**Kick-off: inspection hexacopter for grid operators**

Regional electricity grid operators want to inspect towers and insulators without sending climbers up. They buy by public tender, so every figure we promise will be measured at acceptance. They also expect depot staff to replace broken parts with ordinary hand tools. We will build a six-rotor camera drone with a stabilised camera mount, 5,000 a year. It is a premium product, but price still counts in the scoring.

Needs:

- Carry a camera with lens of up to 4.5 kg, on its standard 1/4-20 tripod thread, with live HDMI picture to the ground. The everyday camera weighs 1.2 kg.
- Take-off mass below 25 kg with the heaviest camera, to stay in the lighter licensing class.
- Lift at least 1.4 times its flying weight with that camera, as reserve for gusts around towers.
- Hover 10 minutes with the everyday camera and land with a fifth of the charge left.
- A single battery fault must not bring it down.
- The camera turns about the vertical without end and without any part of the landing gear crossing the level view. It looks from 40° above the horizon to straight down, and keeps the horizon level at 20° of bank.
- Spinning rotors stay within a circle of 1.9 m.
- For the van, the aircraft without camera mount goes into a case 550 x 550 x 650 mm inside. Packing may need one small key.
- Standing on flat ground with the camera level, 40 mm stay free under camera and mount.
- Survive a landing at 5 g with the heaviest camera.
- Work is in dry weather, but a short shower on the way home must not end the flight.

# The design

**What the mass does to the rotors**

I start from a budget: 9.5 kg of aircraft with batteries, 2.77 kg of camera mount and 1.2 kg of camera, 13.47 kg in all. The parts I end up with come out heavier, about 15.4 kg by estimate. So I size the lift for 15.4 - 1.2 + 4.5 = 18.7 kg, or 183 N.

With six equal rotors in a hexagon and about 30 mm between discs, the overall circle is roughly three propeller diameters plus 66 mm. A 24 inch propeller gives 1.90 m and uses the whole allowance. Against 21 inches, an 18 inch one has 27 % less disc area and needs about 17 % more power, which takes the hover close to its limit. I take 21 x 7 inches, 533 mm. I expect 53 N at 5,000 rpm for 1.3 N m, to be tested, and count on 50 N. Leaning 8° inward, six give 297 N upward, 1.62 times the heaviest weight.

The motor is a direct outrunner with a 60 x 10 mm stator, rated 0.9 N m with 1.8 N m peak. Hovering with the heavy camera takes 1.3 x 30.6/53 = 0.75 N m, so peak duty begins only above about 37 N. At 130 rpm/V and 44.4 V it would idle at 5,770 rpm, enough for 5,000 under load. I cant the rotors 3° alternately: 50 N x sin 3° x 0.566 m adds about 1.5 N m of yaw to the 1.3 N m of drag.

**Six packs in the gaps between the arms**

One large pack needs less wiring, but one fault ends the flight. I use six packs of 22.2 V and 4.5 Ah, in three strings of two. They fill the six gaps between the arm roots, which keeps their mass close in and round the centre. With a string lost, the heavy hover of about 70 A leaves 35 A for each remaining string, under the 60 A fuses. Each pack slides in from outside and latches under a tongue in its bay. A key rib admits it only one way up.

**Folding without unplugging anything**

Arms that fold sideways would run into the packs, so mine fold down through 102°. The hinge lies 27 mm below the tube's axis. Thrust turns the arm upward with 50 N x 0.408 m = 20.4 N m and presses its heel on two ribs of the hinge bracket, with up to 840 N where they first touch, 24 mm over the hinge. A knob with half a turn only has to hold the arm's own weight, five times that in a hard landing.

The arm tube is phenolic laminate, 28 mm with a 1.5 mm wall. At the root's mouth it sees 18.3 N m over 785 mm³, or 23 MPa. Aluminium would double its 61 g, which is some 370 g over six arms. The price is stiffness: at 7 GPa the motor rises about 11 mm at full thrust. If that upsets the flight control, carbon tube of the same size is the way out.

The blades fold too. Each turns on a 6 mm pin held in the hub below and a plate above, so its 860 N at 5,000 rpm act in double shear.

**Legs out of the picture**

Fixed legs would stand in the camera's way at every turn, so they retract. A servo crank and link swing each leg 77.5° in 4 s. Holding a leg level takes about 0.24 kg x 9.81 x 0.38 m = 0.9 N m, and the servo is rated 3 N m. When the leg is down, the crank has passed 4° over centre and rests on a stop, so landing loads bypass the gears. At 5 g the crank's bush takes 1.64 kN over 8 x 6 mm, 34 MPa of its 80. One casting holds servo, journal, stop and pivot tube.

**Keeping the camera still**

Geared drives could hold an unbalanced camera, but their lash would show through a long lens. I use three equal direct drives of 0.42 N m. Against 44 N that holds an offset of only 9.5 mm, so each axis gets a balance slide: 35 mm on the pan tube, 24 mm on the cross tube and 16 mm under the camera. A bush in a slot keys both tube slides, so nothing swings round when a lever is opened.

A one-sided arm would put about 4 N m into the tilt drive, some 140 N on each of its bearings, 29 mm apart. A yoke with an idler bearing on the far side avoids that. The yoke hangs behind the camera on the roll drive, whose cap joins it to the post tube above. The camera alone gives 44 N x 0.204 m = 9 N m there, about 11 with the yoke. A bored sleeve takes this from the drive housing as a couple.

The mount floats on four rubber buffers and hangs in a dovetail. Shoe and groove are notched in turn, so it slides 8 mm and drops out between the lowered legs. A sprung catch holds it if the lever is slack.

**How the pieces are made**

At 5,000 aircraft the arm roots and motor mounts run to 30,000 a year, so the shaped joints are die-cast in A380, parted on the tube axis, with slides for the sockets and reamed bores. Only the roll cap is milled, from 7075-T6 alloy. Clamps and dovetails are sawn from 6063 profiles. The round motor and drive parts are turned, most of them with their seats in one chucking. Frame plates are routed from 2 mm laminate. Bays and blades are moulded in PA6-GF30, the frame's covers and the battery cases in PC-ABS V0. Motors' active parts, bearings, servos, cells, connectors and flight electronics are bought.

**Leads**

Each arm's loom crosses its hinge and lies in loose turns in the tube, which draw out when the arm folds. A slip ring feeds the endless pan axis. It is no place for HDMI, so the picture goes by a short-range radio link from the camera base to the frame, then by cable to the main radio.

**Building and repair**

Brackets go on the lower plate, then the power board, arms and bays; the upper plate closes the frame. Legs follow. The leads of arms, packs, servos and electronics are plugged in from below before the bottom cover goes on. The camera mount comes after that, then propellers and packs. A broken arm comes off as a unit, but its leads are plugged in under the bottom cover and the next battery bay stands in its hinge screw's way, so the camera mount with its rails, the bottom cover, the upper plate and that bay come off first.

**Check against the brief**

- 4.5 kg camera on 1/4-20: met at rest; the roll cap sees about 30 MPa, against a yield near 500. The HDMI picture by radio is to be tested.
- 5 g landing: to be tested. With the heaviest camera the roll cap reaches an estimated 150 MPa, close to the yield of an A380 casting, so it is milled from 7075-T6 alloy, which yields near 500 MPa. The post tube sees 55 N m over 614 mm³, 90 MPa, and more at its cable hole; a leg strut sees 459 N x 0.122 m = 56 N m over 785 mm³, or 71 MPa. Mount and camera, 7.27 kg, load each rail at two points with 89 N, 82 mm from its holders: up to 7.3 N m over 116 mm³, or 63 MPa. That would leave phenolic laminate little or no reserve. The rails, the post tube and the pan tube that it bends are therefore 7075-T6 tube. The struts are glass-fibre epoxy tube, good for over 200 MPa, since metal ones would lie 11 mm beside the radio's antennas in flight. Against laminate tubes and a cast cap this costs more and adds about 0.14 kg. The cross tube is still laminate: the camera twists it with 5 x 44 N x 0.142 m = 31 N m, its clamp grips 16, and the key bush puts the rest, some 1.3 kN, on the slot's edge in a 1.5 mm wall. I don't count on that edge, so a firmer clamp or a metal cross tube must come before the test.
- Below 25 kg: met on the estimate of 18.7 kg, though 1.9 kg over my own budget.
- Lift 1.4 times weight: 1.62 worked out at that weight, to be tested.
- 10 minutes: to be tested. Six packs hold 599 Wh. Four fifths of that at 2,320 W, which is 1,900 W scaled up to 15.4 kg, give 12 minutes. The heavy camera gets about 9.
- Battery fault: provided for by the three strings, to be tested in flight.
- Camera movement: met in hover, with endless pan, 45° up, 135° down and 25° of roll each way, and the raised skids some 310 mm above the lens. In forward flight the aircraft's own pitch comes off the 45°, and roll has little to spare in a steep bank, where the lower skid also enters a wide view to that side: at 20° it stands only some 12 to 15° above the horizon. Both points are open. The tilt must gain upward travel and the legs must fold higher, unless the operators, still to be asked, need this in hover only.
- 1.9 m circle: met, 1.66 m.
- Case: met, about 480 mm across and 545 mm high with arms and masts folded. The leg struts come out once the spring is unhooked and one clamp screw loosened on each; with their 540 mm skids they lie in the 105 mm left above.
- 40 mm ground clearance: met with the everyday camera, 57 mm (skid cushions 468 mm below the frame, cage 411). A taller camera needs the cage set lower; beyond 17 mm of that, the target is missed. For such a camera the leg struts must grow by slightly more than the shortfall, which also bends them harder. How long they must be waits for the operators' word on the height of their tallest camera.
- Shower: to be tested. The rotor motors and their controllers are open to cooling air, and the camera drives have only narrow gaps as seals. The power board, which feeds all six rotors, lies under open slots in the lower plate. Water could stop one rotor or all, so all these boards are to be sealed with lacquer, but for their contacts; the model doesn't call for it yet. Whether they still stay cool enough under it is to be tested too.
- Hand tools in the depot: met for legs, blades and mount, and for arms at the cost of opening the frame. Bonded tubes are replaced with their joints, and rotor motors and their controllers, whose leads are soldered, with their arm.
- Price: not costed; parts and assembly have to be priced before release.

Still missing from the model below are a firmer clamp or a metal cross tube, the boards' lacquer and, unless the operators can do without them, more upward tilt, legs that fold higher and longer leg struts for a taller camera. They hold up its release.

design.py (build123d, millimetres) builds the pieces and their assembly, and ends with product, the parts list, where each made piece names the folder of its shop programs. Part 1 of 5:

FILE: design.py
"""Six-rotor camera aircraft with folding arms, retracting legs and a three-axis gimbal. The tail faces -y."""

import math
from collections import defaultdict, namedtuple

from build123d import *


# ---------------------------------------------------------------- sizes
# Heights in the airframe count from the underside of the lower plate.
DECK = 411  # that underside above the lowest point, with the legs up
DRAFT = 0.6
SHUT_OFF = 3.5  # draft where the halves of a die or mould shut on each other
INSIDE_R = 1  # in the corners between moulded walls
FIT = 0.05  # play of a bonded or clamped tube in its socket
GRIP = 0.3  # stretch or squeeze of a rubber cap on its tube
TIGHT = 0.004  # on the radius of a seat that a bearing's ring is pressed into or onto
WAVE_H = 0.8

# Centre frame. A corner's x runs out along its arm, a bay's x out along its battery.
PLATE_T, FRAME_H = 2, 50
ROOF = FRAME_H - PLATE_T
CORNER_R, CORNER_HALF = 165, 27
SIDE_R, SIDE_HALF = 149, 48
BRACKET_SCREWS = [(138, 20), (138, -20), (158, 22), (158, -22)]
HINGE_R, HINGE_Z, HINGE_DROP = 172, 7, 27
BRACKET_GAP, BRACKET_HALF, HINGE_SCREW_L = 17.9, 21, 45
LUG_R, LIP_H = 6.5, 5.5  # an arm's hinge lugs, and the lips that stop them
STOP_R = 151  # the ribs that take the thrust
LOOM_SLOT_R, LOOM_SLOT = 112, (30, 11)
TIE_R, TIE_HALF = 89.5, 3.6
LEAD_SLOT_R, LEAD_SLOT = 54.5, (21, 19)  # the packs' XT60 plugs and data leads
KNOB_R, KNOB_D, KNOB_H, KNOB_FLOOR = 141, 34, 12, 3.3
KNOB_TURN, PEG_R, PEG_D = 180, 11.2, 4.5  # the knob's stop
CLICK_R, CLICK_D, CLICK_L, CLICK_BALL, CLICK_STROKE, CLICK_SUNK = 5.5, 3, 7, 2.5, 0.7, 0.1  # the ball plunger of its detent
TOP_COVER_R, TOP_COVER_H, TOP_EAR_R = 78, 40, 84
BELLY_R, BELLY_H, BELLY_EAR_R, COVER_WALL, EAR_T = 80, 27, 76, 1.8, 2.4
OUTLETS, VIDEO_INLET = [(0, 39), (-34, -19.5)], (11, 7)
XT30, XT30_PITCH, VIDEO_WINDOW, PLUG_REACH = (10.2, 5.2, 12.4), 5, (20, 9), 12
OUTLET_PINS = {2.7: [(x + side * XT30_PITCH / 2, y) for x, y in OUTLETS for side in (-1, 1)]}
POWER_BOARD_D, POWER_POST_R, POWER_POST_H, BOARD_T = 116, 40, 8, 1.6
LAMP_Y, LAMP_EAR_X, LAMP_SLOPE = -132, 36, 40
SIGNAL_HOLE, SIGNAL_SLOT, LAMP_LEAD_X, MAST_NOTCHES = (48, 0), (0, -32), 12, (90, 252, 288)
COMPUTER, RADIO, IMU, IMU_Y = (64, 42, 20), (68, 48, 21), (34, 26, 20), 37

# Batteries
BAY_IN, BAY_COLLAR, BAY_MOUTH, BAY_HALF, BAY_FLOOR = 82, 141, 178, 46.5, 3.6
BAY_SCREWS = [(118, 49.5), (118, -49.5), (78.8, 30), (78.8, -30)]
RUNNER_Y, TAIL_GUIDE, TAIL_PLAY = 36.5, (93, 103), 0.1  # ramps that lead a pack's tail onto the socket
LATCH_ROOT, LATCH_HALF, LATCH_TOP, PADDLE_H, BARB_H, BARB_HALF = 152, 10.4, 47.1, 17, 1.05, 5
PACK_KEY_Y, PACK_KEY_W, PACK_KEY_H, PACK_KEY_L = -13, 4, 3, 10
PACK_R, PACK_Z = 170.5, 24.5  # a pack's origin, at its catch
PACK_W, PACK_H, PACK_WALL, PACK_DRAFT = 88, 41.6, 1.5, 0.55
PACK_BACK, CELL_TOP, CAP_RIM, PACK_FACE, CAP_WALL = -85, 14, 8.3, 31, 2
WELD_H, WELD_W, LEDGE_X, LEDGE_Y = 0.4, 0.6, 40.2, 14  # the ridge that melts, and the ribs that carry the board
CAP_CORNER_R, RIM_CHAMFER = 0.5, 0.3  # all that the seam leaves room for in the cap's corner, and the chamfer on the case that clears it
PACK_RIM = PACK_FACE - CAP_WALL - WELD_H
CELL, TAB_X = (93, 78, 5.6), 18  # with 0.1 of tape each; the stack has a tenth of its height to swell
THERMISTORS = [(20, -12), (30, -40)]  # on the top cell
PLUG = (26, 9)
PACK_BOARD_X, PACK_BOARD, LOOM_NOTCH = 20, (84.6, 38.2), (27, 12, 3)  # the notch's place, width and depth
GAUGE_Y, BUTTON_Y, BUTTON_D, BUTTON_RING_D = (-27, -16, -5, 6), 22, 13, 21

# Arms. An arm's x runs along its tube from over the hinge.
ARM_RISE, ARM_FOLD, ROTOR_CANT = 8, 102, 3
TUBE_D, TUBE_WALL = 28, 1.5
ROOT_HALF, ROOT_HEEL, ROOT_MOUTH, ROOT_SEAT, ROOT_SCREW_X = 17, -17.4, 42, -6, 24
MOTOR_X = 408
POD_D, POD_H, POD_DECK, POD_MOUTH, POD_SEAT, POD_SCREW_X = 70, 11, 3, 80, 50, 60
POD_BOSS_R, ESC_Z, ESC_D, POD_BOTTOM = 28, -8.6, 63.5, -18  # inside
LENS = (14, 8)
ANTENNA_X, ANTENNA_HOLE_X, ANTENNA_TAB = 170, 154, 3.5
BAND_W, BAND_GAP, BAND_HALF, BAND_BOLT = 12, 5, 5.5, 22
EAR_HALF, EAR_OUT, EAR_BOLT, SLIT = {3: 6.3, 4: 7.3}, 8, 3.6, 2.5  # every slit clamp, by its screw
KEEPER_H, KEEPER_HOLE, KEEPER_SLOT = 4.5, 3.1, 3.2

# Rotor motor and propeller
MOTOR_SCREW_R, MOTOR_LEAD_R = 16, 26
STATOR_Z, STATOR_D, STATOR_H, STATOR_BORE, SLOTS, POLES = 20, 60, 10, 22, 24, 28
BELL_D, BELL_BORE, BELL_Z, BELL_TOP, SKIRT_Z = 68, 65, 35, 36.5, 17
BELL_VENT_R, BELL_VENT_D = 22, 12
SHAFT_D, SHAFT_HEAD_D, MOTOR_BEARINGS_Z, MOTOR_SPACER_D = 8, 10, (12, 25), 10.5
HUB_TOP, HUB_SCREW_Y, PIVOT_X, HUB_PLATE_Z, HUB_PLATE_T = 41, 9.5, 18, 47, 2
BLADE_Z, BLADE_ROOT_D, BLADE_ROOT_T, BLADE_WASHER_T = 44, 16, 4.4, 0.8
BLADE_PIN_D, BLADE_PIN_HEAD, BLADE_PLAY, DISC_SPRING = 6, (8, 1), 0.15, (6.2, 12.5, 0.55)  # the disc spring as fitted
PROP_D, PROP_PITCH = 533, 178  # 21 x 7 inches
CAMBER, CAMBER_AT = 0.055, 0.4  # of the chord; a rotor lifts 53 N with 1.3 N m at 5000 rpm
# station from the pivot, leading edge, trailing edge, thickness, edge land, share of the full twist and camber
BLADE_ROWS = [(0, 7.8, -7.8, 4.2, 2.8, 0), (10, 7.8, -7.8, 4.2, 2.8, 0), (20, 8, -8, 4.2, 2.6, 0), (32, 12, -13, 4, 1.6, 0.35), (46, 17, -23, 3.8, 1, 0.75),
              (64, 20, -29, 3.5, 0.9, 0.95), (88, 20, -29, 3.2, 0.9, 1), (118, 18, -26, 2.8, 0.9, 1), (152, 16, -22, 2.4, 0.9, 1), (186, 13, -18, 2.1, 0.9, 1),
              (214, 10, -15, 1.8, 0.9, 1), (232, 7, -13, 1.5, 0.9, 1), (243, 2, -11, 1.3, 0.9, 1), (PROP_D / 2 - PIVOT_X, -4, -9, 1.1, 0.9, 1)]
BLADE_FOLD = 121

# Masts; heights from the upper plate
MAST_R, MAST_PIVOT, MAST_SCREW_Y, MAST_FOLD, STEM_HALF = 107, 26, 10, 90, 2.95
FORK_HALF, FORK_H, MAST_LOCK_Z, MAST_LOCK_DEPTH = 8.2, 13, 8.5, 2  # from the pivot
MAST_LOCK_TURNS, MAST_LOCK_OUT = 6, 16  # turns of the thumb screw that free the mast, and that take it out
ROD_D, ROD_FROM, ROD_TO = 4, 16, 121  # from the pivot
DISC_D, DISC_H, PLATTER_HOLE_R = 61, 10, 17

# Rails and legs. A leg's x runs along its strut from the pivot.
RAIL_D, RAIL_WALL, RAIL_X, RAIL_Z, RAIL_L = 12, 1.5, 77.5, -59, 296
FOOT_R, FOOT_T = 155, 3
EYE_D, EYE_L, EYE_STEM = 17, 14, 18
CROSS_BAR_Y, CROSS_BAR_W, CROSS_BAR_TOP, DAMPER_AT, DAMPER_H = 121, 12, 5, 52, 10
PIVOT_TUBE_X, PIVOT_TUBE_L = 98, 232
LEG_Y, LEG_L, LEG_DROP, LEG_UP, LEG_DOWN = 20, 458, 14, 7.5, -70
LEG_HUB_D, LEG_HUB_HALF = 20, 17
LEG_EYES_Y = (-97, LEG_Y + LEG_HUB_HALF + 1.1 + EYE_L / 2, 97)
SOCKET_SEAT, SOCKET_MOUTH, SOCKET_SCREW_X, LEG_BAND_X = 66, 100, 75, 215
COLLAR_X, COLLAR_H = 84, 0.8
TEE_SEAT, TEE_MOUTH, TEE_SCREW_X, TEE_HALF = 21.5, 52, 32, 22
SKID_D, SKID_L, CUSHION_D, CUSHION_L = 20, 532, 30, 30
SERVO_AXIS, SERVO_Y, SERVO, SERVO_OFFSET = (133, -37), -41, (42, 39, 38), 8
SERVO_SCREWS = [(-9, 15), (-9, -15), (25, 15), (25, -15)]  # from its axis
SERVO_NOSE_D, SERVO_WALL, RIB_X, CHEEK_Y, LEG_BOSS_Y = 18, 4.5, (116.4, 120.8), (-25, -19), -28
CRANK_L, CRANK_Y, CRANK_T, CRANK_W, LINK_T = 32, -22, 9, 10, 5.8
CRANK_HUB, JOURNAL_D, JOURNAL_L, OUTER_CHEEK = 14.5, 8, 14, (-6.6, 1.8)  # the crank's own bearing, in the link's plane
PIN_D, PIN_L, PIN_M, PIN_THREAD, PIN_EYE_R = 8, 6, 6, 9, 6.5
LINK_PIN, OVER_CENTRE = (75, -21), 4
SPRING_EYE, SPRING_D, SPRING_WIRE = (164, 35), 7, 0.8

# Gimbal. A drive's z runs back from its output face
PAN_ANGLE = -7
DOVE_W, DOVE_NECK, DOVE_H, BLOCK_W, BLOCK_H, BLOCK_L, SHOE_L = 40, 32, 8, 56, 26.5, 50, 40
RELEASE, GAP_W, GAP_R, GAP_REACH = 8.25, 9, 2.5, (15.5, 21.5)  # shoe and groove are notched in turn, so this short slide frees the gimbal between the lowered legs
CATCH_D, CATCH_TIP, CATCH_STROKE, CATCH_SCREW_X, CATCH_FLANGE_T = 4, 16, 4, 7.5, 3  # the safety catch of both dovetails
GIMBAL_SOCKET_SCREWS = [(17, -11), (17, 11)]
BLOCK_SCREWS = [(x, y) for x in (-12, 12) for y in (-24, 24)]
SHOE_SCREWS = [(x, y) for x in (-12, 12) for y in (-9, 9)]
DRIVE_D, DRIVE_L, DRIVE_SEAM, DRIVE_SPIGOT, DRIVE_SOCKET_Z = 58, 58, 41, 52, 44
FLANGE_D, FLANGE_T, DRIVE_SHAFT_D, DRIVE_BORE = 54, 4.5, 17, 12.5
SLEEVE_D, SLEEVE_Z, GUSSET_Y = 65, 16, 12.5  # the roll cap's sleeve round its drive
DRIVE_BEARINGS_Z, DRIVE_STACK_Z, DRIVE_BOARD_Z, DRIVE_BOARD_D = (6, 35), 16, 47, 49
MAGNET_D, MAGNET_H, MAGNET_Z, ANGLE_SENSOR = 25, 4, 41.5, (13.8, 45)  # 67 mT along the sensor's radius and 49 across it
SLIP_RING_Z, STUB_END, DOG, DOG_R = (24, 44), 47, (2, 12), 4.7  # a pin in the pan cap stands loosely in the slip ring's fork
DRIVE_SCREW_ANGLES, DRIVE_SCREW_Z, DRIVE_BOARD_SCREWS = (60, 180, 300), (38, 44), (22.3, (90, 270))
CLAMP_SCREWS = [(x, y) for x in (-10, 10) for y in (-20.5, 20.5)]
TILT_SCREWS = [(0, -15), (0, 15)]
CLAMP_L, CLAMP_FOOT, CLAMP_AXIS, TILT_AXIS, SLIDE_M = 32, 4, 18, 13, 4
YOKE_D, YOKE_SEAT, YOKE_MOUTH, ELBOW_SEAT, ELBOW_MOUTH = 25, 40, 66, 14, 36
YOKE_SCREW_X, ELBOW_SCREW_X, BAR_SCREW_X, BASE_SCREW_Y = 54, 26, 22, 26  # keepers that clock the bonded tubes
PAN_Z, TILT_Z, YOKE_Y, PAN_NOSE = -130, -310, 142, -74
# Set so that each axis runs through the centre of mass of what it turns; and how far each can slide from there.
BOOM_SET, YOKE_SET, CAMERA_SET, CAMERA_LIFT = -62, -12, 10, 9
BOOM_RANGE, YOKE_RANGE, CAMERA_RANGE = (-3, 32), (-8, 16), (-8, 8)
POST_Y = BOOM_SET + YOKE_Y + CLAMP_AXIS + DRIVE_SOCKET_Z
CAGE_X, CAGE_D, CAGE_TOP, CAGE_BOTTOM = (-107, 83), 16, 107, -99
YOKE_X = CAGE_X[1] + TILT_AXIS + DRIVE_SOCKET_Z
IDLER_D, IDLER_L, IDLER_SHAFT_D = 42, 36, 15
IDLER_SOCKET_Z = YOKE_X + CAGE_X[0] - TILT_AXIS
TOP_BAR_Z, LOW_BAR_Z, LOW_BAR_D, BAR_SEAT, BAR_MOUTH, CAGE_TEE_HALF = 94, -71, 15, 16, 28, 11
CAMERA_Z, CAMERA_TOP, CAMERA_Y, BASE_L, BASE_HALF = -45, 53, 25, 40, 30
SHOE_BAR_T, SENSOR = 8, (38, 62, 10)
VIDEO_LINK, FERRITE, CAGE_TIE_Z = (76, 46, 10), (-62, -68, 12, 24), -44  # sender and receiver; the ferrite's place, diameter and length
CABLE_WAY, KEY_D = 8, 10  # every plug in the gimbal passes a bore of 8
GIMBAL_PACK, DOCK_T = (86, 48, 24), 6.5

# Where leads meet the boards
ARM_PLUG_R, PACK_PLUG_R, PACK_LEAD_Y, EDGE_PLUG_R, EDGE_PLUG_TURN, LAMP_PLUG_ANGLE, GIMBAL_PLUG_ANGLE = 47, 50, 3.6, 54, 15, 285, 75
SERVO_PLUG, COMPUTER_PLUG, RADIO_PLUG, SIGNAL_BORE = (36, -11), (0, -12), (-17, -20), 15
ESC_INLET, LOOM_PAD_Y, PHASE_PADS = (-25, 0), 3.5, [(-7, 24), (0, 26), (7, 24)]
CELL_PADS, PACK_OUTLETS = [(-TAB_X, -13), (-TAB_X, 13)], [(36, -12), (-36, 12)]  # minus, plus
PACK_DATA_PAD, BALANCE_PLUG = (38, 7), (LOOM_NOTCH[0], 8)
DRIVE_PHASE_R, DRIVE_PHASES, DRIVE_INLET, DRIVE_OUTLETS = 17, (150, 210, 240), (15, 0), [(0, 14.5), (0, -14.5)]
MAIN_LEAD_D, PHASE_LEAD_D = 3, 1.75  # plated holes
POWER_TOP, POWER_UNDER, ESC_TOP, DRIVE_TOP = -POWER_POST_H, -POWER_POST_H - BOARD_T, ESC_Z + BOARD_T, DRIVE_BOARD_Z + BOARD_T

ALONG_X, ALONG_Y = Rot(0, 90, 0), Rot(-90, 0, 0)  # turn a z axis to x or y
UP, DOWN = (0, 0, 1), (0, 0, -1)
PITCH, CLEARANCE = {2: 0.4, 3: 0.5, 4: 0.7, 6: 1}, {3: 3.4, 4: 4.5}

# ---------------------------------------------------------------- features
Bore = namedtuple("Bore", "at along d depth kind sink", defaults=("drill", 0))  # kind: drill, ream or tap


def polar(r, angle):
    return r * math.cos(math.radians(angle)), r * math.sin(math.radians(angle))


def turned(point, angle):
    (x, y), (c, s) = point, polar(1, angle)
    return x * c - y * s, x * s + y * c


def lean(depth, draft=DRAFT):
    return depth * math.tan(math.radians(draft))


def spot(place, *point):
    return tuple(round(v, 3) for v in (place * Pos(*point)).position)


def way(place, *direction):
    return tuple(round(v, 5) for v in ((place * Pos(*direction)).position - place.position).normalized())


def frame(origin, z, x=None):
    return Location(Plane(origin, x_dir=x, z_dir=z))


def spun(profile, at=Location()):
    """The solid that an outline of (radius, z) sweeps about z."""
    return Solid.revolve(Face(Wire.make_polygon([(r, 0, z) for r, z in profile])), 360, Axis.Z).moved(at)


def ring(bore, d, z0, z1, at=Location()):
    return spun([(bore / 2, z0), (d / 2, z0), (d / 2, z1), (bore / 2, z1)], at)


def peg(d, z0, z1, at=Location(), draft=1):
    """A drafted round, d across at z0 and narrower at z1."""
    return spun([(0, z0), (d / 2, z0), (d / 2 - lean(abs(z1 - z0), draft), z1), (0, z1)], at)


def outline(points, radius=0):
    points = list(points)
    anticlockwise = sum(a[0] * b[1] - a[1] * b[0] for a, b in zip(points, points[1:] + points[:1])) > 0
    face = Face(Wire.make_polygon([(x, y, 0) for x, y in (points if anticlockwise else points[::-1])]))
    return face.fillet_2d(radius, face.vertices()) if radius else face


def oblong(x0, x1, y0, y1, radius=0):
    return outline([(x0, y0), (x1, y0), (x1, y1), (x0, y1)], radius)


def hexagon(r, radius=0):
    return outline([polar(r, 60 * k) for k in range(6)], radius)


def drafted(face, z, up=0, down=0, draft=DRAFT, at=Location()):
    """A flat outline at height z, drawn up and down with its sides leaning in."""
    halves = [Solid.extrude_taper(face.face(), (0, 0, up), draft)] if up else []
    halves += [Solid.extrude_taper(face.face(), (0, 0, down), draft).mirror(Plane.XY)] if down else []
    return (halves[0].fuse(halves[1]).solid() if up and down else halves[0]).moved(at * Pos(0, 0, z))


def block(x0, x1, y0, y1, z0, z1, radius=0, at=Location()):
    return Solid.extrude(oblong(x0, x1, y0, y1, radius).moved(Pos(0, 0, z0)), (0, 0, z1 - z0)).moved(at)


def gate_land(r, angle, z, wide, high=3):
    """A small flat on a round casting, where its gate is trimmed"""
    return block(r - 1, r, -wide / 2, wide / 2, z - high / 2, z + high / 2, at=Rot(0, 0, angle))


def rounded(room, z):
    """A room in a moulding, with its corners rounded but for those of its mouth at height z."""
    return room.fillet(INSIDE_R, [edge for edge in room.edges() if abs(edge.center().Z - z) > 0.01])


def side_cut(points, half):
    """An outline of (x, z), straight across y."""
    return Solid.extrude(Face(Wire.make_polygon([(x, -half, z) for x, z in points])), (0, 2 * half, 0))


def cut(*solids):
    if solids:
        add(list(solids), mode=Mode.SUBTRACT)


def drill_size(hole):
    """Diameter and full depth of the drill that opens a hole."""
    if hole.kind == "tap":
        return hole.d - PITCH[hole.d], hole.depth + 2 * PITCH[hole.d]
    return (round(hole.d - 0.25, 1), hole.depth + 0.5) if hole.kind == "ream" else (hole.d, hole.depth)


def drilling(hole):
    """The room that a hole takes, down to the drill's point."""
    d, depth = drill_size(hole)
    rim = max(hole.sink, hole.d) / 2
    mouth = [(rim, -0.5), (rim, 0), (hole.d / 2, rim - hole.d / 2)] if hole.sink else [(rim, -0.5)]
    step = [(hole.d / 2, hole.depth), (d / 2, hole.depth)] if d < hole.d else []
    return spun([(0, -0.5), *mouth, *step, (d / 2, depth), (0, depth + 0.3 * d)], frame(hole.at, hole.along))


def drill(holes):
    cut(*map(drilling, holes))


def moved(holes, at):
    return [h._replace(at=spot(at, *h.at), along=way(at, *h.along)) for h in holes]


def radial(r, angle, z, d, depth, kind="drill"):
    return Bore((*polar(r, angle), z), (*polar(-1, angle), 0), d, depth, kind)


def socket_core(d, mouth, seat, passage=3, through=None, at=Location()):
    """The cored hole of a tube socket along x, with its cable passage."""
    r = d / 2 - 0.3 - lean(mouth - seat, 1)
    neck = seat + 0.3 - 0.6 * (r - passage / 2)
    end = [(0, neck)] if through is None else [(passage / 2 - lean(neck - through, 1.5), through), (0, through)]
    return spun([(0, mouth), (d / 2 - 0.3, mouth), (r, seat + 0.3), (passage / 2, neck), *end], at * ALONG_X)


def socket_bore(d, mouth, seat):
    return Bore((mouth, 0, 0), (-1, 0, 0), d + FIT, mouth - seat, "drill", d + 1)


def sleeve_core(d, half, at=Location()):
    """One of the two cores that meet in the middle of a sleeve along x."""
    return peg(d - 0.7, half, 0, at * ALONG_X, 1.5)


def clamp_ears(r, x, length=12, at=Location()):
    """The lug of a slit clamp under a sleeve of outer radius r along x."""
    return drafted(oblong(x - length / 2, x + length / 2, -EAR_HALF[3], EAR_HALF[3], 1.5), 1 - r * 0.7, down=r * 0.3 + EAR_OUT + 1, at=at)


def clamp_slit(r, x0, x1, at=Location()):
    return drafted(oblong(x0, x1, -SLIT / 2 - 0.1, SLIT / 2 + 0.1), -r - EAR_OUT - 1, up=r * 0.45 + EAR_OUT + 1, at=at)


def clamp_holes(r, x, at=Location(), hand=1, m=3):
    z, inward, half = -r - EAR_BOLT, (0, -hand, 0), EAR_HALF[m]
    return moved([Bore((x, hand * half, z), inward, CLEARANCE[m], half - 0.3), Bore((x, 0.3 * hand, z), inward, m, half + 1.5, "tap")], at)


def clamp_screw(r, x, cast=True, hand=1, m=3):
    """Where the screw of that clamp seats."""
    return frame((x, hand * (EAR_HALF[m] - cast * lean(0.3 * r + EAR_BOLT)), -r - EAR_BOLT), (0, hand, 0), (1, 0, 0))


def keeper_boss(x, d=TUBE_D):
    """On top of a socket along x. The tip of its screw stands in the tube's wall, so that the tube cannot turn."""
    return peg(8, d / 2 + 1, d / 2 + KEEPER_H, Pos(x, 0), 3)


def keeper_thread(x, d=TUBE_D):
    return Bore((x, 0, d / 2 + KEEPER_H), DOWN, 3, 6, "tap")


def keeper_hole(x, d=TUBE_D, angle=0):
    """angle: from the top of the tube toward -y."""
    return moved([Bore((x, 0, d / 2), DOWN, KEEPER_HOLE, 3)], Rot(angle, 0, 0))[0]


def slot(start, end, width, depth, at):
    """Milled along the x of `at`, down from its origin; start and end are the centres of its round ends."""
    with BuildSketch() as plan:
        with Locations(((start + end) / 2, 0)):
            SlotCenterToCenter(end - start, width)
    return Solid.extrude(plan.face(), (0, 0, -depth)).moved(at)


def tube(d, wall, length, holes=(), slots=()):
    """Along x from 0."""
    with BuildPart() as part:
        with BuildSketch(Plane.YZ):
            Circle(d / 2)
            Circle(d / 2 - wall, mode=Mode.SUBTRACT)
        extrude(amount=length)
        drill(holes)
        cut(*(slot(*sizes, Pos(0, 0, d / 2)) for sizes in slots))
    return part.part


def lathe_part(profile, holes=()):
    with BuildPart() as part:
        with BuildSketch(Plane.XZ):
            Polygon(*profile, align=None)
        revolve(axis=Axis.Z)
        drill(holes)
    return part.part


# ---------------------------------------------------------------- centre frame
CORNERS, BAY_ANGLES = range(0, 360, 60), range(30, 360, 60)
TOP_EARS = [polar(TOP_EAR_R, a) for a in (0, 120, 240)]
POWER_POSTS = [polar(POWER_POST_R, a) for a in (0, 120, 240)]
BELLY_EARS = [polar(BELLY_EAR_R, a) for a in BAY_ANGLES[::2]]
LAMP_EARS = [(x, LAMP_Y) for x in (-LAMP_EAR_X, LAMP_EAR_X)]
LEG_EYES = [(side * PIVOT_TUBE_X, y) for side in (1, -1) for y in LEG_EYES_Y]
LEG_BOSSES = [(side * PIVOT_TUBE_X, LEG_BOSS_Y) for side in (1, -1)]
TIE_HOLES = [turned((TIE_R, y), a) for a in CORNERS for y in (-TIE_HALF, TIE_HALF)]
MASTS = [(polar(MAST_R, 90), 90), (polar(MAST_R, 240), 270), (polar(MAST_R, 300), 270)]  # place, and the way that it folds
FRAME_SCREWS = [turned(p, a) for a in CORNERS for p in BRACKET_SCREWS]
LOWER_PLATE_HOLES = {
    3.4: FRAME_SCREWS + [turned(p, a) for a in BAY_ANGLES for p in BAY_SCREWS] + POWER_POSTS + LEG_EYES + LEG_BOSSES + TIE_HOLES,
    4.2: LAMP_EARS + BELLY_EARS,
}
UPPER_PLATE_HOLES = {
    3.4: FRAME_SCREWS + [(x + turned((0, s), a)[0], y + turned((0, s), a)[1]) for (x, y), a in MASTS for s in (-MAST_SCREW_Y, MAST_SCREW_Y)],
    4.2: TOP_EARS,
    5.2: [polar(KNOB_R, a) for a in CORNERS],
    CLICK_D + 0.3: [turned((KNOB_R, CLICK_R), a) for a in CORNERS],
}


def plate_outline(notched):
    points = []
    for a in CORNERS:
        notch = [(CORNER_R, -BRACKET_GAP), (STOP_R - 1.5, -BRACKET_GAP), (STOP_R - 1.5, BRACKET_GAP), (CORNER_R, BRACKET_GAP)] if notched else []
        points += [turned(p, a) for p in [(CORNER_R, -CORNER_HALF), *notch, (CORNER_R, CORNER_HALF)]]
        points += [turned((SIDE_R, y), a + 30) for y in (-SIDE_HALF, SIDE_HALF)]
    return outline(points, 2.2)


def make_lower_plate():
    with BuildPart() as plate:
        with BuildSketch():
            add(plate_outline(False))
            with PolarLocations(LOOM_SLOT_R, 6):
                SlotOverall(*LOOM_SLOT, mode=Mode.SUBTRACT)
            with PolarLocations(LEAD_SLOT_R, 6, 30):
                RectangleRounded(*LEAD_SLOT, 3, mode=Mode.SUBTRACT)
            with Locations(SIGNAL_SLOT):
                SlotOverall(18, 8, mode=Mode.SUBTRACT)
            for d, places in LOWER_PLATE_HOLES.items():
                with Locations(*places):
                    Circle(d / 2, mode=Mode.SUBTRACT)
        extrude(amount=PLATE_T)
    return plate.part


def make_upper_plate():
    with BuildPart() as plate:
        with BuildSketch():
            add(plate_outline(True))
            with Locations(SIGNAL_HOLE):
                SlotOverall(26, 14, rotation=90, mode=Mode.SUBTRACT)
            with PolarLocations(KNOB_R, 6):  # the track of each knob's peg; its ends are the stops
                SlotArc(Edge.make_circle(PEG_R, start_angle=90.7, end_angle=89.3 + KNOB_TURN), PEG_D, mode=Mode.SUBTRACT)
            for d, places in UPPER_PLATE_HOLES.items():
                with Locations(*places):
                    Circle(d / 2, mode=Mode.SUBTRACT)
        extrude(amount=PLATE_T)
    return plate.part


BRACKET_HOLES = [
    *(Bore((*p, z), along, 3, 9, "tap", 3.4) for p in BRACKET_SCREWS for z, along in ((PLATE_T, UP), (ROOF, DOWN))),
    Bore((KNOB_R, 0, ROOF), DOWN, 4, 10, "tap"),
    Bore((KNOB_R, CLICK_R, ROOF), DOWN, CLICK_D, CLICK_L + CLICK_SUNK - PLATE_T, "ream"),
    Bore((HINGE_R, HINGE_SCREW_L / 2 + 0.5, HINGE_Z), (0, -1, 0), 5.03, HINGE_SCREW_L + 2, "ream"),
]


def loom_arch():
    return drafted(oblong(KNOB_R - 8, KNOB_R + 6.5, -11, 11), PLATE_T - 1, up=31, draft=SHUT_OFF)


def make_hinge_bracket(holes=BRACKET_HOLES):
    height, back, nose = ROOF - PLATE_T, KNOB_R - 4, HINGE_R + 6
    with BuildPart() as bracket:
        half = [(back, BRACKET_HALF), (nose, BRACKET_HALF), (nose, BRACKET_GAP), (STOP_R + 0.31, BRACKET_GAP), (STOP_R + 0.31, 11), (STOP_R - 3, 11),
                (STOP_R - 3, BRACKET_GAP), (back + 3, BRACKET_GAP)]
        add(drafted(outline(half + [(x, -y) for x, y in half[::-1]]), PLATE_T, up=height))
        for side in (1, -1):  # pads under the hinge screw's head and nut
            add(drafted(oblong(HINGE_R - 5.5, nose - 0.5, side * (BRACKET_HALF - 1), side * HINGE_SCREW_L / 2), PLATE_T, up=10.5))
        cut(side_cut([(nose + 1, HINGE_Z + 2), (CORNER_R + 2, 22), (CORNER_R - 1, ROOF + 1), (nose + 1, ROOF + 1)], 30))  # cheeks fall back from the hinge lugs
        for p in BRACKET_SCREWS:
            add(peg(7.2, PLATE_T, ROOF, Pos(*p), DRAFT))
        add([peg(9.5, 32, ROOF, Pos(KNOB_R - 0.3, 0), DRAFT), peg(6.6, 32, ROOF, Pos(KNOB_R, CLICK_R), DRAFT)])  # under the lock knob and its plunger
        cut(loom_arch())
        drill(holes)
    return bracket.part


def knob_gap():
    """The gap in the knob's skirt, with a ramp at each end."""
    edge = [polar(9, 100), polar(12.6, 100), polar(16, 135), polar(30, 135)]
    return drafted(outline([*edge, (-30, 0), *((x, -y) for x, y in edge[::-1]), polar(9, 220), (-9, 0), polar(9, 140)]), -0.5, up=KNOB_H - 2.5, draft=SHUT_OFF)


def make_lock_knob():
    """Its skirt stands outside the lug of the arm."""
    r, under = KNOB_D / 2, KNOB_H - 3
    with BuildPart() as knob:
        with BuildSketch(Plane.XZ):
            Polygon((2.55, 0), (7.5, 0), (7.8, under), (r - 2.5 - lean(under, ARM_RISE + 1), under), (r - 2.5, 0), (r, 0), (r - 0.2, KNOB_H - 1), (r - 1.2, KNOB_H),
                    (5.35, KNOB_H), (5.2, KNOB_FLOOR), (2.55, KNOB_FLOOR), align=None)
        revolve(axis=Axis.Z)
        cut(knob_gap())
        add(peg(PEG_D, under, 0.4 - PLATE_T, Pos(0, PEG_R)))
        add(drafted(oblong(-1, 1, 7, r - 1.5), under, down=under - 0.5, draft=1))  # the rib that backs the peg
        with Locations(*((0, y, CLICK_STROKE - CLICK_SUNK - CLICK_BALL / 2) for y in (-CLICK_R, CLICK_R))):
            Sphere(CLICK_BALL / 2 + 0.02, mode=Mode.SUBTRACT)
        pointer = outline([(6, -3.6), (r + 3, 0), (6, 3.6)], 1.2)  # points along the arm when that is locked
        for wing in (pointer, oblong(1.5 - r, -6, -1.8, 1.8, 1)):
            add(drafted(wing, KNOB_H - 0.5, up=5.5, draft=3))
    return knob.part


ON_MOUTH = frame((BAY_MOUTH, 0, 0), (1, 0, 0), (0, 1, 0))


def bay_mouth():
    """The room inside a bay's collar, which widens outward; two runners carry the pack, and a groove on one side takes its key."""
    top, half, key = PACK_Z + PACK_H / 2 + 0.35, PACK_W / 2 + 0.8, PACK_Z + PACK_KEY_Y
    room = drafted(oblong(-half, half, BAY_FLOOR - 0.3, top, INSIDE_R + lean(BAY_MOUTH - BAY_COLLAR)), 0, down=BAY_MOUTH - BAY_COLLAR, at=ON_MOUTH)
    groove = drafted(oblong(half - 2, half + PACK_KEY_H, key - PACK_KEY_W / 2 - 0.5, key + PACK_KEY_W / 2 + 0.5), 0, down=BAY_MOUTH - PACK_R + PACK_KEY_L + 1, at=ON_MOUTH)
    return room.fuse(groove).cut(*(block(BAY_COLLAR, BAY_MOUTH, y - 1.2, y + 1.2, 0, BAY_FLOOR) for y in (-RUNNER_Y, RUNNER_Y))).solid()


def bay_trough():
    """The room behind the collar, open above"""
    room = drafted(oblong(BAY_IN + 1.9, BAY_COLLAR + 0.5, 1.8 - BAY_HALF, BAY_HALF - 1.8), ROOF + 0.1, down=ROOF + 0.1 - BAY_FLOOR, draft=PACK_DRAFT)
    return room.fillet(INSIDE_R, [edge for edge in room.edges() if edge.center().Z < ROOF and edge.center().X < BAY_COLLAR - 1])


def make_battery_bay():
    height, (snug, ramp), taper = ROOF - PLATE_T, TAIL_GUIDE, lean(PACK_R - TAIL_GUIDE[0], PACK_DRAFT)
    sole, flank = PACK_Z - PACK_H / 2 + taper - TAIL_PLAY, PACK_W / 2 - taper + TAIL_PLAY
    with BuildPart() as bay:
        add(drafted(oblong(BAY_IN, BAY_MOUTH + 5, -BAY_HALF, BAY_HALF, 1.5), PLATE_T, up=height, draft=PACK_DRAFT))
        add(drafted(oblong(PACK_R - PACK_KEY_L - 3, BAY_MOUTH + 5, BAY_HALF - 1, BAY_HALF + PACK_KEY_H + 0.2, 1), PLATE_T, up=PACK_Z + PACK_KEY_Y + PACK_KEY_W / 2 + 0.3))  # over the key's groove
        cut(block(BAY_MOUTH, BAY_MOUTH + 6, -55, 55, 0, FRAME_H))
        for p in BAY_SCREWS:
            add(peg(7, PLATE_T, 14, Pos(*p)))
        add(gate_land(3.5, 90, PLATE_T + 1.5, 3.2).moved(Pos(*BAY_SCREWS[0])))
        cut(bay_trough(), bay_mouth())
        cut(block(92, ramp + 12, 3 - RUNNER_Y, RUNNER_Y - 3, 0, 6, 5), block(ramp + 2, BAY_COLLAR - 3, -RUNNER_Y - 4, RUNNER_Y + 4, 0, 6, 3))  # window in the floor
        cut(drafted(oblong(BAY_IN - 2, BAY_IN + 5, -11.4, 11.4), ROOF + 1, down=ROOF + 1 - PACK_Z + 7))  # slot for the socket
        cut(drafted(oblong(BAY_IN + 5, 108, -50, 50), ROOF + 1, down=3.2, draft=20))  # relief for the screws of the masts
        for side in (1, -1):
            add(side_cut([(BAY_IN + 1, BAY_FLOOR), (ramp, BAY_FLOOR), (snug, sole), (BAY_IN + 1, sole)], 1.2).moved(Pos(0, side * RUNNER_Y)))
            guide = [(BAY_IN + 1.5, flank), (snug, flank), (ramp, BAY_HALF - 1.9), (ramp, BAY_HALF - 1), (BAY_IN + 1.5, BAY_HALF - 1)]
            add(drafted(outline((x, side * y) for x, y in guide), BAY_FLOOR, up=10))
            add(block(BAY_MOUTH - 5, BAY_MOUTH, side * 35, side * (BAY_HALF - 0.1), 0, PLATE_T))  # horns at the corners of the mouth
            horn = drafted(oblong(side * 35, side * (BAY_HALF - 0.1), 0, 1.5), 0, up=6, at=ON_MOUTH)
            add(horn.cut(block(0, 12, -6, 6, -1, 2, at=Pos(BAY_MOUTH, side * 35) * Rot(0, 0, -45 * side))))
        for x in (154, 159, 164, 169, 174):  # ribs under the collar
            add(block(x - 1.2, x + 1.2, -43, 43, PLATE_T - 0.8, PLATE_T))
        # The latch is a tongue in the roof: 13 N inward on its paddle lift it off the pack's barb.
        cut(block(LATCH_ROOT, BAY_MOUTH + 1, -LATCH_HALF, LATCH_HALF, LATCH_TOP, FRAME_H), block(PACK_R - 7, PACK_R + 0.15, -BARB_HALF - 1, BARB_HALF + 1, PACK_Z, FRAME_H))
        for side in (1, -1):
            cut(block(LATCH_ROOT, BAY_MOUTH + 1, side * LATCH_HALF, side * (LATCH_HALF + 1.6), PACK_Z, FRAME_H))
        add(drafted(oblong(BAY_MOUTH - 4, BAY_MOUTH - 1.5, 0.2 - LATCH_HALF, LATCH_HALF - 0.2, 1), LATCH_TOP, up=PADDLE_H))
        for p in BAY_SCREWS:
            cut(peg(2.35, PLATE_T, 12, Pos(*p), 0.5))
    return bay.part


def hexagon_loft(rows, radius, inset):
    """Through rows of (distance to a corner, z); inset counts square to the walls."""
    return Solid.make_loft([hexagon(size - inset * 1.155, radius - inset * 1.155).moved(Pos(0, 0, z)).outer_wire() for size, z in rows], ruled=True)


def top_cover_form(inset=0):
    r, h = TOP_COVER_R, TOP_COVER_H
    return hexagon_loft([(r, 0), (r - 2, h - 9 - inset * 0.45), (r - 14 + inset * 0.6, h - inset)], 9, inset)


def top_cover_notches():
    """For the leads of the masts, and the service port."""
    return [*(drafted(oblong(60, 80, -2.4, 2.4), -1, up=7, draft=4, at=Rot(0, 0, a)) for a in MAST_NOTCHES), drafted(oblong(-6, 6, -72, -60), -1, up=17, draft=4)]


def make_top_cover():
    with BuildPart() as cover:
        add(top_cover_form())
        room = top_cover_form(COVER_WALL)
        cut(room.fillet(2 * INSIDE_R, [edge for level in room.edges().group_by(Axis.Z)[2::2] for edge in level]))
        for a in (0, 120, 240):
            add(block(TOP_COVER_R - 3, TOP_EAR_R + 4.5, -4.5, 4.5, 0, EAR_T, 2, Rot(0, 0, a)))
        cut(*(ring(0, 3.4, -1, 3, Pos(*p)) for p in TOP_EARS), *top_cover_notches())
        cut(drafted(hexagon(44, 6), TOP_COVER_H + 1, down=1.6, draft=30))  # shallow crown panel
    return cover.part


def belly_form(inset=0):
    return hexagon_loft([(BELLY_R + 2, 0), (BELLY_R + 1, 2.5 - BELLY_H + inset * 0.4), (BELLY_R - 1.9 + inset * 0.45, inset - BELLY_H)], 7, inset)


def belly_notches():
    """For the looms and the lamp's lead."""
    return [*(drafted(oblong(70, 90, -7.5, 7.5), 1, down=11, draft=3, at=Rot(0, 0, a)) for a in CORNERS), drafted(oblong(LAMP_LEAD_X - 2.2, LAMP_LEAD_X + 2.2, -76, -66), 1, down=7.5, draft=3)]


def video_window(inset=0):
    w, h = (v / 2 - inset for v in VIDEO_WINDOW)
    return oblong(-w, w, -h, h, 1)


def make_bottom_cover():
    """Its rim lies on z = 0, and it hangs below."""
    floor = COVER_WALL - BELLY_H
    with BuildPart() as cover:
        add(belly_form())
        cut(belly_form(COVER_WALL))
        add(drafted(hexagon(33.5, 4), floor - 0.1, up=1.6, draft=30))
        cut(drafted(hexagon(32, 3), -BELLY_H - 0.5, up=2, draft=30))  # sunk centre
        cut(*(block(54, 74, -3.5, 3.5, -BELLY_H - 1, 0.5 - BELLY_H, 3.4, Rot(0, 0, a)) for a in CORNERS))  # corner flutes
        cut(*belly_notches())
        for a in BAY_ANGLES[::2]:  # ears, screwed on from below
            add(block(BELLY_EAR_R - 6.2, BELLY_EAR_R + 4.2, -4.5, 4.5, -EAR_T, 0, 0.8, Rot(0, 0, a)))
        cut(*(ring(0, 3.4, -3, 1, Pos(*p)) for p in BELLY_EARS))
        cut(*(block(-6.5, 6.5, -4, 4, -BELLY_H - 1, floor + 2, 1, Pos(*p)) for p in OUTLETS), Solid.extrude(video_window().moved(Pos(*VIDEO_INLET, -BELLY_H)), (0, 0, 5)))
    return cover.part


LAMP_FACE = frame((0, LAMP_Y - 5.5, -17), (0, *polar(1, 180 + LAMP_SLOPE)), (1, 0, 0))


def lamp_form(inset=0, radius=4):
    wedge = drafted(oblong(inset - 30, 30 - inset, LAMP_Y - 16 + inset, LAMP_Y + 16 - inset, radius), 0, down=32 - inset, draft=6)
    return wedge.cut(block(-50, 50, -50, 50, -inset, 40, at=LAMP_FACE)).solid()


def lamp_notches():
    """Where the lamp's lead comes in, and where it leaves."""
    return [peg(5.8, -10, -22, Pos(0, LAMP_FACE.position.Y), SHUT_OFF), drafted(oblong(-3, 3, LAMP_Y + 10, LAMP_Y + 20), 1, down=8, draft=3)]


def make_lamp_bracket():
    with BuildPart() as bracket:
        add(lamp_form())
        cut(rounded(lamp_form(2, 0), 0))
        for x, y in LAMP_EARS:
            add(block(min(x * 0.8, x * 1.16), max(x * 0.8, x * 1.16), y - 8, y + 8, -EAR_T, 0, 2))
            cut(ring(0, 3.4, -3, 1, Pos(x, y)))
        cut(*lamp_notches(), block(-4.5, 4.5, LAMP_Y + 7.5, LAMP_Y + 10.5, -33, -29, 1.4))  # and the service port
    return bracket.part


def round_board(d, holes, bore=0):
    with BuildPart() as board:
        with BuildSketch():
            Circle(d / 2)
            for size, places in holes.items():
                with Locations(*places):
                    Circle(size / 2, mode=Mode.SUBTRACT)
            if bore:
                Circle(bore / 2, mode=Mode.SUBTRACT)
        extrude(amount=BOARD_T)
    return board.part


def make_power_board(pins=OUTLET_PINS):
    return round_board(POWER_BOARD_D, {3.2: POWER_POSTS, SIGNAL_BORE: [SIGNAL_SLOT], **pins})


# ---------------------------------------------------------------- battery pack: z runs outward, x along the width, y up
def pack_section(inset, radius):
    return oblong(inset - PACK_W / 2, PACK_W / 2 - inset, inset - PACK_H / 2, PACK_H / 2 - inset, radius)


LEDGES = [(x, y) for x in (1, -1) for y in (-LEDGE_Y, LEDGE_Y)]  # side, and place along it


def make_battery_case():
    """It takes the cells and, on four ribs, the board, which is wired from above. The ridge on its rim is drawn as moulded; the weld melts it, and the cap sinks onto the rim."""
    w, h = PACK_W / 2, PACK_H / 2
    inner = PACK_WALL - lean(PACK_RIM - CELL_TOP, PACK_DRAFT)
    crest = inner - WELD_W / 2 - 0.05
    with BuildPart() as case:
        add(drafted(pack_section(0, 3), 0, up=PACK_RIM, down=-PACK_BACK, draft=PACK_DRAFT))
        chamfer(case.edges().group_by(Axis.Z)[-1], RIM_CHAMFER)
        add(drafted(pack_section(crest - WELD_W / 2, 2.3), PACK_RIM, up=WELD_H, draft=30))
        cut(drafted(pack_section(crest + 0.07, 2), PACK_RIM + WELD_H, down=WELD_H, draft=30))
        room = drafted(pack_section(inner, 1.9), PACK_RIM, down=PACK_RIM - PACK_BACK - 1.6, draft=PACK_DRAFT)
        cut(room.fillet(PACK_WALL / 2, room.edges().group_by(Axis.Z)[0]))
        deep = PACK_BOARD_X - PACK_BACK - 1
        for side, y in LEDGES:
            foot = lean(deep, PACK_DRAFT)
            ends = [oblong(side * (LEDGE_X - more), side * (w - 1.1 - more), y - 0.5 - more, y + 0.5 + more).moved(Pos(0, 0, z)) for more, z in ((0, PACK_BOARD_X), (foot, PACK_BOARD_X - deep))]
            add(Solid.make_loft([end.outer_wire() for end in ends], ruled=True))
        with BuildSketch(Plane.YZ):  # barb for the bay's latch
            Polygon((h - 0.3, 0), (h - 0.3, -6), (h + BARB_H - 0.05, -1), (h + BARB_H, 0), align=None)
        extrude(amount=BARB_HALF, both=True)
        key = oblong(w - 0.5, w + PACK_KEY_H, PACK_KEY_Y - PACK_KEY_W / 2, PACK_KEY_Y + PACK_KEY_W / 2)  # upside down, it stops the pack 13 mm before the contacts touch
        add(drafted(key, 0, up=CAP_RIM - WELD_H - 0.2, down=PACK_KEY_L))
        cut(block(-PLUG[0] / 2, PLUG[0] / 2, -PLUG[1] / 2, PLUG[1] / 2, PACK_BACK - 1, PACK_BACK + 3, 1))
    return case.part


def make_battery_cap():
    """Its skirt centres it on the case, and the horn bears on its face, 2 mm over the seam."""
    w, h, inside = PACK_W / 2 + CAP_WALL, PACK_H / 2 + CAP_WALL, PACK_FACE - CAP_WALL
    with BuildPart() as cap:
        add(drafted(oblong(-w, w, -h, h, 5), CAP_RIM, up=PACK_FACE - CAP_RIM, draft=1))
        chamfer(cap.edges().group_by(Axis.Z)[-1], 1.2)
        room = drafted(pack_section(-0.02, 3), CAP_RIM, up=inside - CAP_RIM, draft=PACK_DRAFT)
        cut(room.fillet(CAP_CORNER_R, room.edges().group_by(Axis.Z)[-1]))
        for y in (-12, -6, 0, 6, 12):  # grip ribs
            for side in (1, -1):
                add(drafted(oblong(w - 1, w + 0.8, y - 1.2, y + 1.2), CAP_RIM, up=18, draft=1, at=Rot(0, 0, 90 - 90 * side)))
        for side, y in LEDGES:  # once welded, these hold the board on its ribs
            add(drafted(oblong(side * (LEDGE_X - 0.6), side * (LEDGE_X + 1), y - 1.5, y + 1.5), inside + 0.1, down=PACK_RIM + 0.1 - PACK_BOARD_X - BOARD_T, draft=1))
        for x in GAUGE_Y:
            cut(block(x - 1.6, x + 1.6, -6, 6, inside - 1, PACK_FACE + 1, 1))
        cut(ring(0, BUTTON_D + 0.4, inside - 1, PACK_FACE + 1, Pos(BUTTON_Y, 0)))
        cut(peg(BUTTON_RING_D, PACK_FACE, PACK_FACE - 0.6, Pos(BUTTON_Y, 0), 45))  # sunk ring round the button
    return cap.part


KEYPAD_FEET = [(x, y) for x in (-28.5, 13.5) for y in (-7.4, 7.4)] + [(29, -4), (29, 2)]


def make_battery_keypad():
    """Four light bars and the button on one translucent mat, whose feet stand on the board."""
    inside = PACK_FACE - CAP_WALL
    with BuildPart() as pad:
        add(block(-30.5, 30.5, -9, 9, inside - 1, inside, 2))
        add([peg(2.6, inside - 1, PACK_BOARD_X + BOARD_T, Pos(*p), 2) for p in KEYPAD_FEET])
        for x in GAUGE_Y:
            add(block(x - 1.5, x + 1.5, -5.9, 5.9, inside, PACK_FACE, 1))
        add(spun([(0, inside - 2.2), (2, inside - 2.2), (2.2, inside - 1), (BUTTON_D / 2, inside - 1), (BUTTON_D / 2, PACK_FACE - 0.4), (BUTTON_D / 2 - 0.6, PACK_FACE + 0.2), (0, PACK_FACE + 0.2)], Pos(BUTTON_Y, 0)))
    return pad.part


def make_battery_board(leads=True):
    with BuildPart() as board:
        with BuildSketch():
            RectangleRounded(*PACK_BOARD, 2)
            with Locations((LOOM_NOTCH[0], PACK_BOARD[1] / 2)):
                RectangleRounded(LOOM_NOTCH[1], 2 * LOOM_NOTCH[2], 1, mode=Mode.SUBTRACT)
            if leads:
                with Locations(*CELL_PADS, *PACK_OUTLETS):
                    Circle(MAIN_LEAD_D / 2, mode=Mode.SUBTRACT)
        extrude(amount=BOARD_T)
    return board.part


# ---------------------------------------------------------------- masts: x is the way that one folds
FORK_FOOT = 4
PIVOT_SEAT, LOCK_SEAT = (FORK_HALF - lean(MAST_PIVOT + z - FORK_FOOT) for z in (0, MAST_LOCK_Z))

MAST_BASE_HOLES = [*(Bore((0, y, 0), UP, 3, 6, "tap") for y in (-MAST_SCREW_Y, MAST_SCREW_Y)), Bore((0, -PIVOT_SEAT, MAST_PIVOT), (0, 1, 0), 3.1, 6),
                   Bore((0, PIVOT_SEAT, MAST_PIVOT), (0, -1, 0), 3, 6, "tap"), Bore((0, LOCK_SEAT, MAST_PIVOT + MAST_LOCK_Z), (0, -1, 0), 3, 6, "tap")]


def make_mast_base(holes=MAST_BASE_HOLES):
    """Above the pivot, the thumb screw goes through one cheek into a hole in the upright stem, and presses that on the other."""
    with BuildPart() as base:
        add(drafted(oblong(-7, 7, -MAST_SCREW_Y - 4, MAST_SCREW_Y + 4, 3.5), 0, up=FORK_FOOT + 0.5, draft=2))
        add(drafted(oblong(-6.8, 6.8, -FORK_HALF, FORK_HALF, 2), FORK_FOOT, up=MAST_PIVOT + FORK_H - FORK_FOOT))
        cut(drafted(oblong(-4.17, 9, -STEM_HALF - 0.2, STEM_HALF + 0.4), MAST_PIVOT + FORK_H + 1, down=FORK_H + 5.1, draft=0.5))  # the fork: its back wall and its sill are the stops
        cut(drafted(oblong(-4, 4, -4.8, 4.8, 1), -1, up=MAST_PIVOT - 5.5, draft=1.5))  # cored from below
        drill(holes)
    return base.part


MAST_STEM_HOLES = [Bore((0, 0, ROD_FROM + 16), DOWN, ROD_D + FIT, 16, "drill", 4.8), Bore((0, STEM_HALF, MAST_LOCK_Z), (0, -1, 0), KEEPER_SLOT, MAST_LOCK_DEPTH)]


def make_mast_stem(holes=MAST_STEM_HOLES):
    """About its pivot."""
    with BuildPart() as stem:
        with BuildSketch(Plane.XZ):
            Circle(4)
            Rectangle(8, FORK_H + 2, align=(Align.CENTER, Align.MIN))
            Circle(1.6, mode=Mode.SUBTRACT)
        extrude(amount=STEM_HALF, both=True)
        add(spun([(0, FORK_H), (2.5, FORK_H), (3.5, FORK_H + 3), (3.5, ROD_FROM + 12), (2.9, ROD_FROM + 16), (0, ROD_FROM + 16)]))
        drill(holes)
    return stem.part


def make_mast_rod():
    with BuildPart() as rod:
        Cylinder(ROD_D / 2, ROD_TO - ROD_FROM, align=(Align.CENTER, Align.CENTER, Align.MIN))
    return rod.part


def make_mast_platter():
    """Its top, on z = 0, carries the receiver."""
    with BuildPart() as platter:
        with BuildSketch(Plane.XZ):
            Polygon((0, 0), (DISC_D / 2 - 3, 0), (DISC_D / 2 - 3.6, -2), (6, -2), (3.8, -4), (3.6, -10), (ROD_D / 2 + 0.1, -10), (ROD_D / 2 + 0.02, -2), (0, -2), align=None)
        revolve(axis=Axis.Z)
        with PolarLocations(PLATTER_HOLE_R, 5):
            Hole(7.5)
    return platter.part


# ---------------------------------------------------------------- arms
ROOT_CORE = (TUBE_D, ROOT_MOUTH, ROOT_SEAT, 25, ROOT_HEEL - 4)
ROOT_HOLES = [socket_bore(*ROOT_CORE[:3]), keeper_thread(ROOT_SCREW_X),
              Bore((0, ROOT_HALF, -HINGE_DROP), (0, -1, 0), 7, 2 * ROOT_HALF + 1, "ream")]


def make_arm_root(holes=ROOT_HOLES):
    top, sole, rise = ROOT_HALF - 0.5, -HINGE_DROP - LUG_R, ARM_FOLD - ARM_RISE - 90 - DRAFT
    start, end = ((x, z - HINGE_DROP) for x, z in (turned((along, -LUG_R), rise) for along in (0, 14)))
    with BuildPart() as root:
        add(drafted(oblong(ROOT_HEEL, ROOT_MOUTH + 2, -ROOT_HALF, ROOT_HALF), 0, up=top, down=1 - sole))
        with BuildSketch(Plane.XZ):  # side view: the heel is upright when the arm is up; the sole lies on two lips when it is down
            with BuildLine():
                Polyline(start, end, (ROOT_MOUTH, -top - 2), (ROOT_MOUTH, top + 1), (ROOT_HEEL + lean(top + 1, ARM_RISE), top + 1), (ROOT_HEEL, 0),
                         (ROOT_HEEL + 0.6, -top), (-LUG_R - 1, -top - 2), (-LUG_R, -HINGE_DROP))
                RadiusArc((-LUG_R, -HINGE_DROP), start, -LUG_R)
            make_face()
        extrude(amount=20, both=True, mode=Mode.INTERSECT)
        with BuildSketch(Plane.YZ):  # chamfered shoulders
            Polygon((ROOT_HALF + 1, 8), (ROOT_HALF + 1, top + 2), (7.5, top + 2), align=None)
            mirror(about=Plane.YZ)
        extrude(amount=50, both=True, mode=Mode.SUBTRACT)
        cut(drafted(oblong(-30, 50, -13, 13), sole - 1, up=1 - sole - top, draft=2))  # channel between the lugs
        add(keeper_boss(ROOT_SCREW_X))
        add(drafted(oblong(-15, -10.52, -4, 4, 1.5), top - 1, up=9, draft=1))  # the lock knob wedges this lug, and draws the heel onto its ribs
        cut(socket_core(*ROOT_CORE))
        drill(holes)
    return root.part


ARM_TUBE_L = MOTOR_X - POD_SEAT - ROOT_SEAT


def cant(hand):
    """hand: 1 for right blades, which turn clockwise from above, -1 for left ones. The thrust leans so that its 30 mm arm adds to the drag's torque in yaw."""
    return -hand * ROTOR_CANT


def arm_tube_holes(hand):
    """The hole for the motor mount's screw sets the rotor's cant."""
    return [keeper_hole(ROOT_SCREW_X - ROOT_SEAT), keeper_hole(MOTOR_X - POD_SCREW_X - ROOT_SEAT, angle=cant(hand)), Bore((ANTENNA_HOLE_X - ROOT_SEAT, 0, -TUBE_D / 2), UP, 4, 3)]


def make_right_arm_tube():
    return tube(TUBE_D, TUBE_WALL, ARM_TUBE_L, arm_tube_holes(1))


def make_left_arm_tube():
    return tube(TUBE_D, TUBE_WALL, ARM_TUBE_L, arm_tube_holes(-1))


INWARD = Rot(0, 0, 180)
SLEEVE_R = TUBE_D / 2 + 2.5
POD_CORE = (TUBE_D, POD_MOUTH, POD_SEAT, 13, 30, INWARD)
POD_CLAMP = (SLEEVE_R, POD_MOUTH - 9)
POD_BOSSES = [polar(POD_BOSS_R, a) for a in range(45, 360, 90)]
MOTOR_SCREWS = [polar(MOTOR_SCREW_R, a) for a in range(45, 360, 90)]
POD_HOLES = [*moved([socket_bore(*POD_CORE[:3])], INWARD), *clamp_holes(*POD_CLAMP, INWARD), keeper_thread(-POD_SCREW_X),
             *(Bore((*p, ESC_Z + BOARD_T), UP, 3, 8, "tap") for p in POD_BOSSES)]


def deck_pins():
    """The cored holes for the motor's spigot, leads and screws; each has its size at the deck's top, and widens downward"""
    holes, draft = [(20.1, (0, 0)), (8, (0, MOTOR_LEAD_R)), *((CLEARANCE[3], p) for p in MOTOR_SCREWS)], 2
    return [peg(d + 2 * lean(POD_H, draft), 0, POD_H, Pos(*p), draft) for d, p in holes]


def make_motor_mount(holes=POD_HOLES):
    """About the motor's axis, with the socket toward -x."""
    r, under = POD_D / 2, POD_H - POD_DECK
    with BuildPart() as mount:
        add(spun([(0, -POD_H), (r - 0.2, -POD_H), (r, 0), (r - 0.2, POD_H - 3), (r - 2, POD_H), (0, POD_H)]))
        add(spun([(0, 30), (9.5, 30), (9.5, 39), (13.5, 45), (SLEEVE_R, 48.5), (SLEEVE_R, POD_MOUTH), (0, POD_MOUTH)], INWARD * ALONG_X))
        add([clamp_ears(*POD_CLAMP, at=INWARD), keeper_boss(-POD_SCREW_X), gate_land(r, 90, 0, 6)])
        cut(spun([(0, -POD_H), (r - 2, -POD_H), (r - 2.4, under - 1.5), (r - 4, under), (0, under)]))
        for a in range(45, 360, 90):  # bosses for controller and cover, tied to the wall
            add(peg(6.8, under + 0.5, ESC_Z + BOARD_T, Pos(*polar(POD_BOSS_R, a))))
            add(drafted(oblong(POD_BOSS_R, r - 1.2, -1.3, 1.3), under + 0.5, down=under - ESC_Z - BOARD_T - 1, draft=1, at=Rot(0, 0, a)))
        cut(*deck_pins())
        cut(drafted(oblong(r - 5, r + 3, -LENS[0] / 2 - 0.1, LENS[0] / 2 + 0.1), -POD_H - 1, up=LENS[1] + 1, draft=1))  # lamp window
        cut(socket_core(*POD_CORE), clamp_slit(SLEEVE_R, POD_SEAT + 6, POD_MOUTH + 2, INWARD))
        drill(holes)
    return mount.part


def make_pod_cover():
    r, seat = POD_D / 2 - 0.2, ESC_Z - 2.4
    with BuildPart() as cover:
        with BuildSketch(Plane.XZ):
            Polygon((0, POD_BOTTOM), (r - 2.5, POD_BOTTOM), (r - 0.2, POD_BOTTOM + 2), (r, -POD_H), (r - 1.6, -POD_H), (r - 1.8, POD_BOTTOM + 2.8),
                    (r - 3.2, POD_BOTTOM + 1.6), (0, POD_BOTTOM + 1.6), align=None)
        revolve(axis=Axis.Z)
        for p in POD_BOSSES:  # screw wells
            add(spun([(0, POD_BOTTOM + 1), (4.4, POD_BOTTOM + 1), (4.3, seat + 0.6), (3.2, ESC_Z), (0, ESC_Z)], Pos(*p)))
            cut(peg(6.2, POD_BOTTOM, seat - 1, Pos(*p)), ring(0, 3.4, POD_BOTTOM, 0, Pos(*p)))
        for x in range(-15, 16, 5):  # vents
            half = math.sqrt(21**2 - x * x)
            cut(block(x - 1.1, x + 1.1, -half, half, POD_BOTTOM - 1, POD_BOTTOM + 2, 1))
    return cover.part


def make_pod_lens():
    with BuildPart() as lens:
        add(drafted(oblong(POD_D / 2 - 5, POD_D / 2 + 3, -LENS[0] / 2, LENS[0] / 2), -POD_H, up=LENS[1] - 0.05, draft=1))
        add(spun([(POD_D / 2 - 2.4, -POD_H), (POD_D / 2 + 0.3, -POD_H), (POD_D / 2 + 0.1, 0), (POD_D / 2 - 2.2, 0)]), mode=Mode.INTERSECT)
    return lens.part


def make_speed_controller(leads=True):
    inlets = [(ESC_INLET[0], side * LOOM_PAD_Y) for side in (1, -1)]
    return round_board(ESC_D, {3.2: POD_BOSSES, **({MAIN_LEAD_D: inlets, PHASE_LEAD_D: PHASE_PADS} if leads else {})})


BAND_HOLES = [Bore((0, BAND_HALF, -BAND_BOLT), (0, -1, 0), 3.2, 2 * BAND_HALF + 1)]
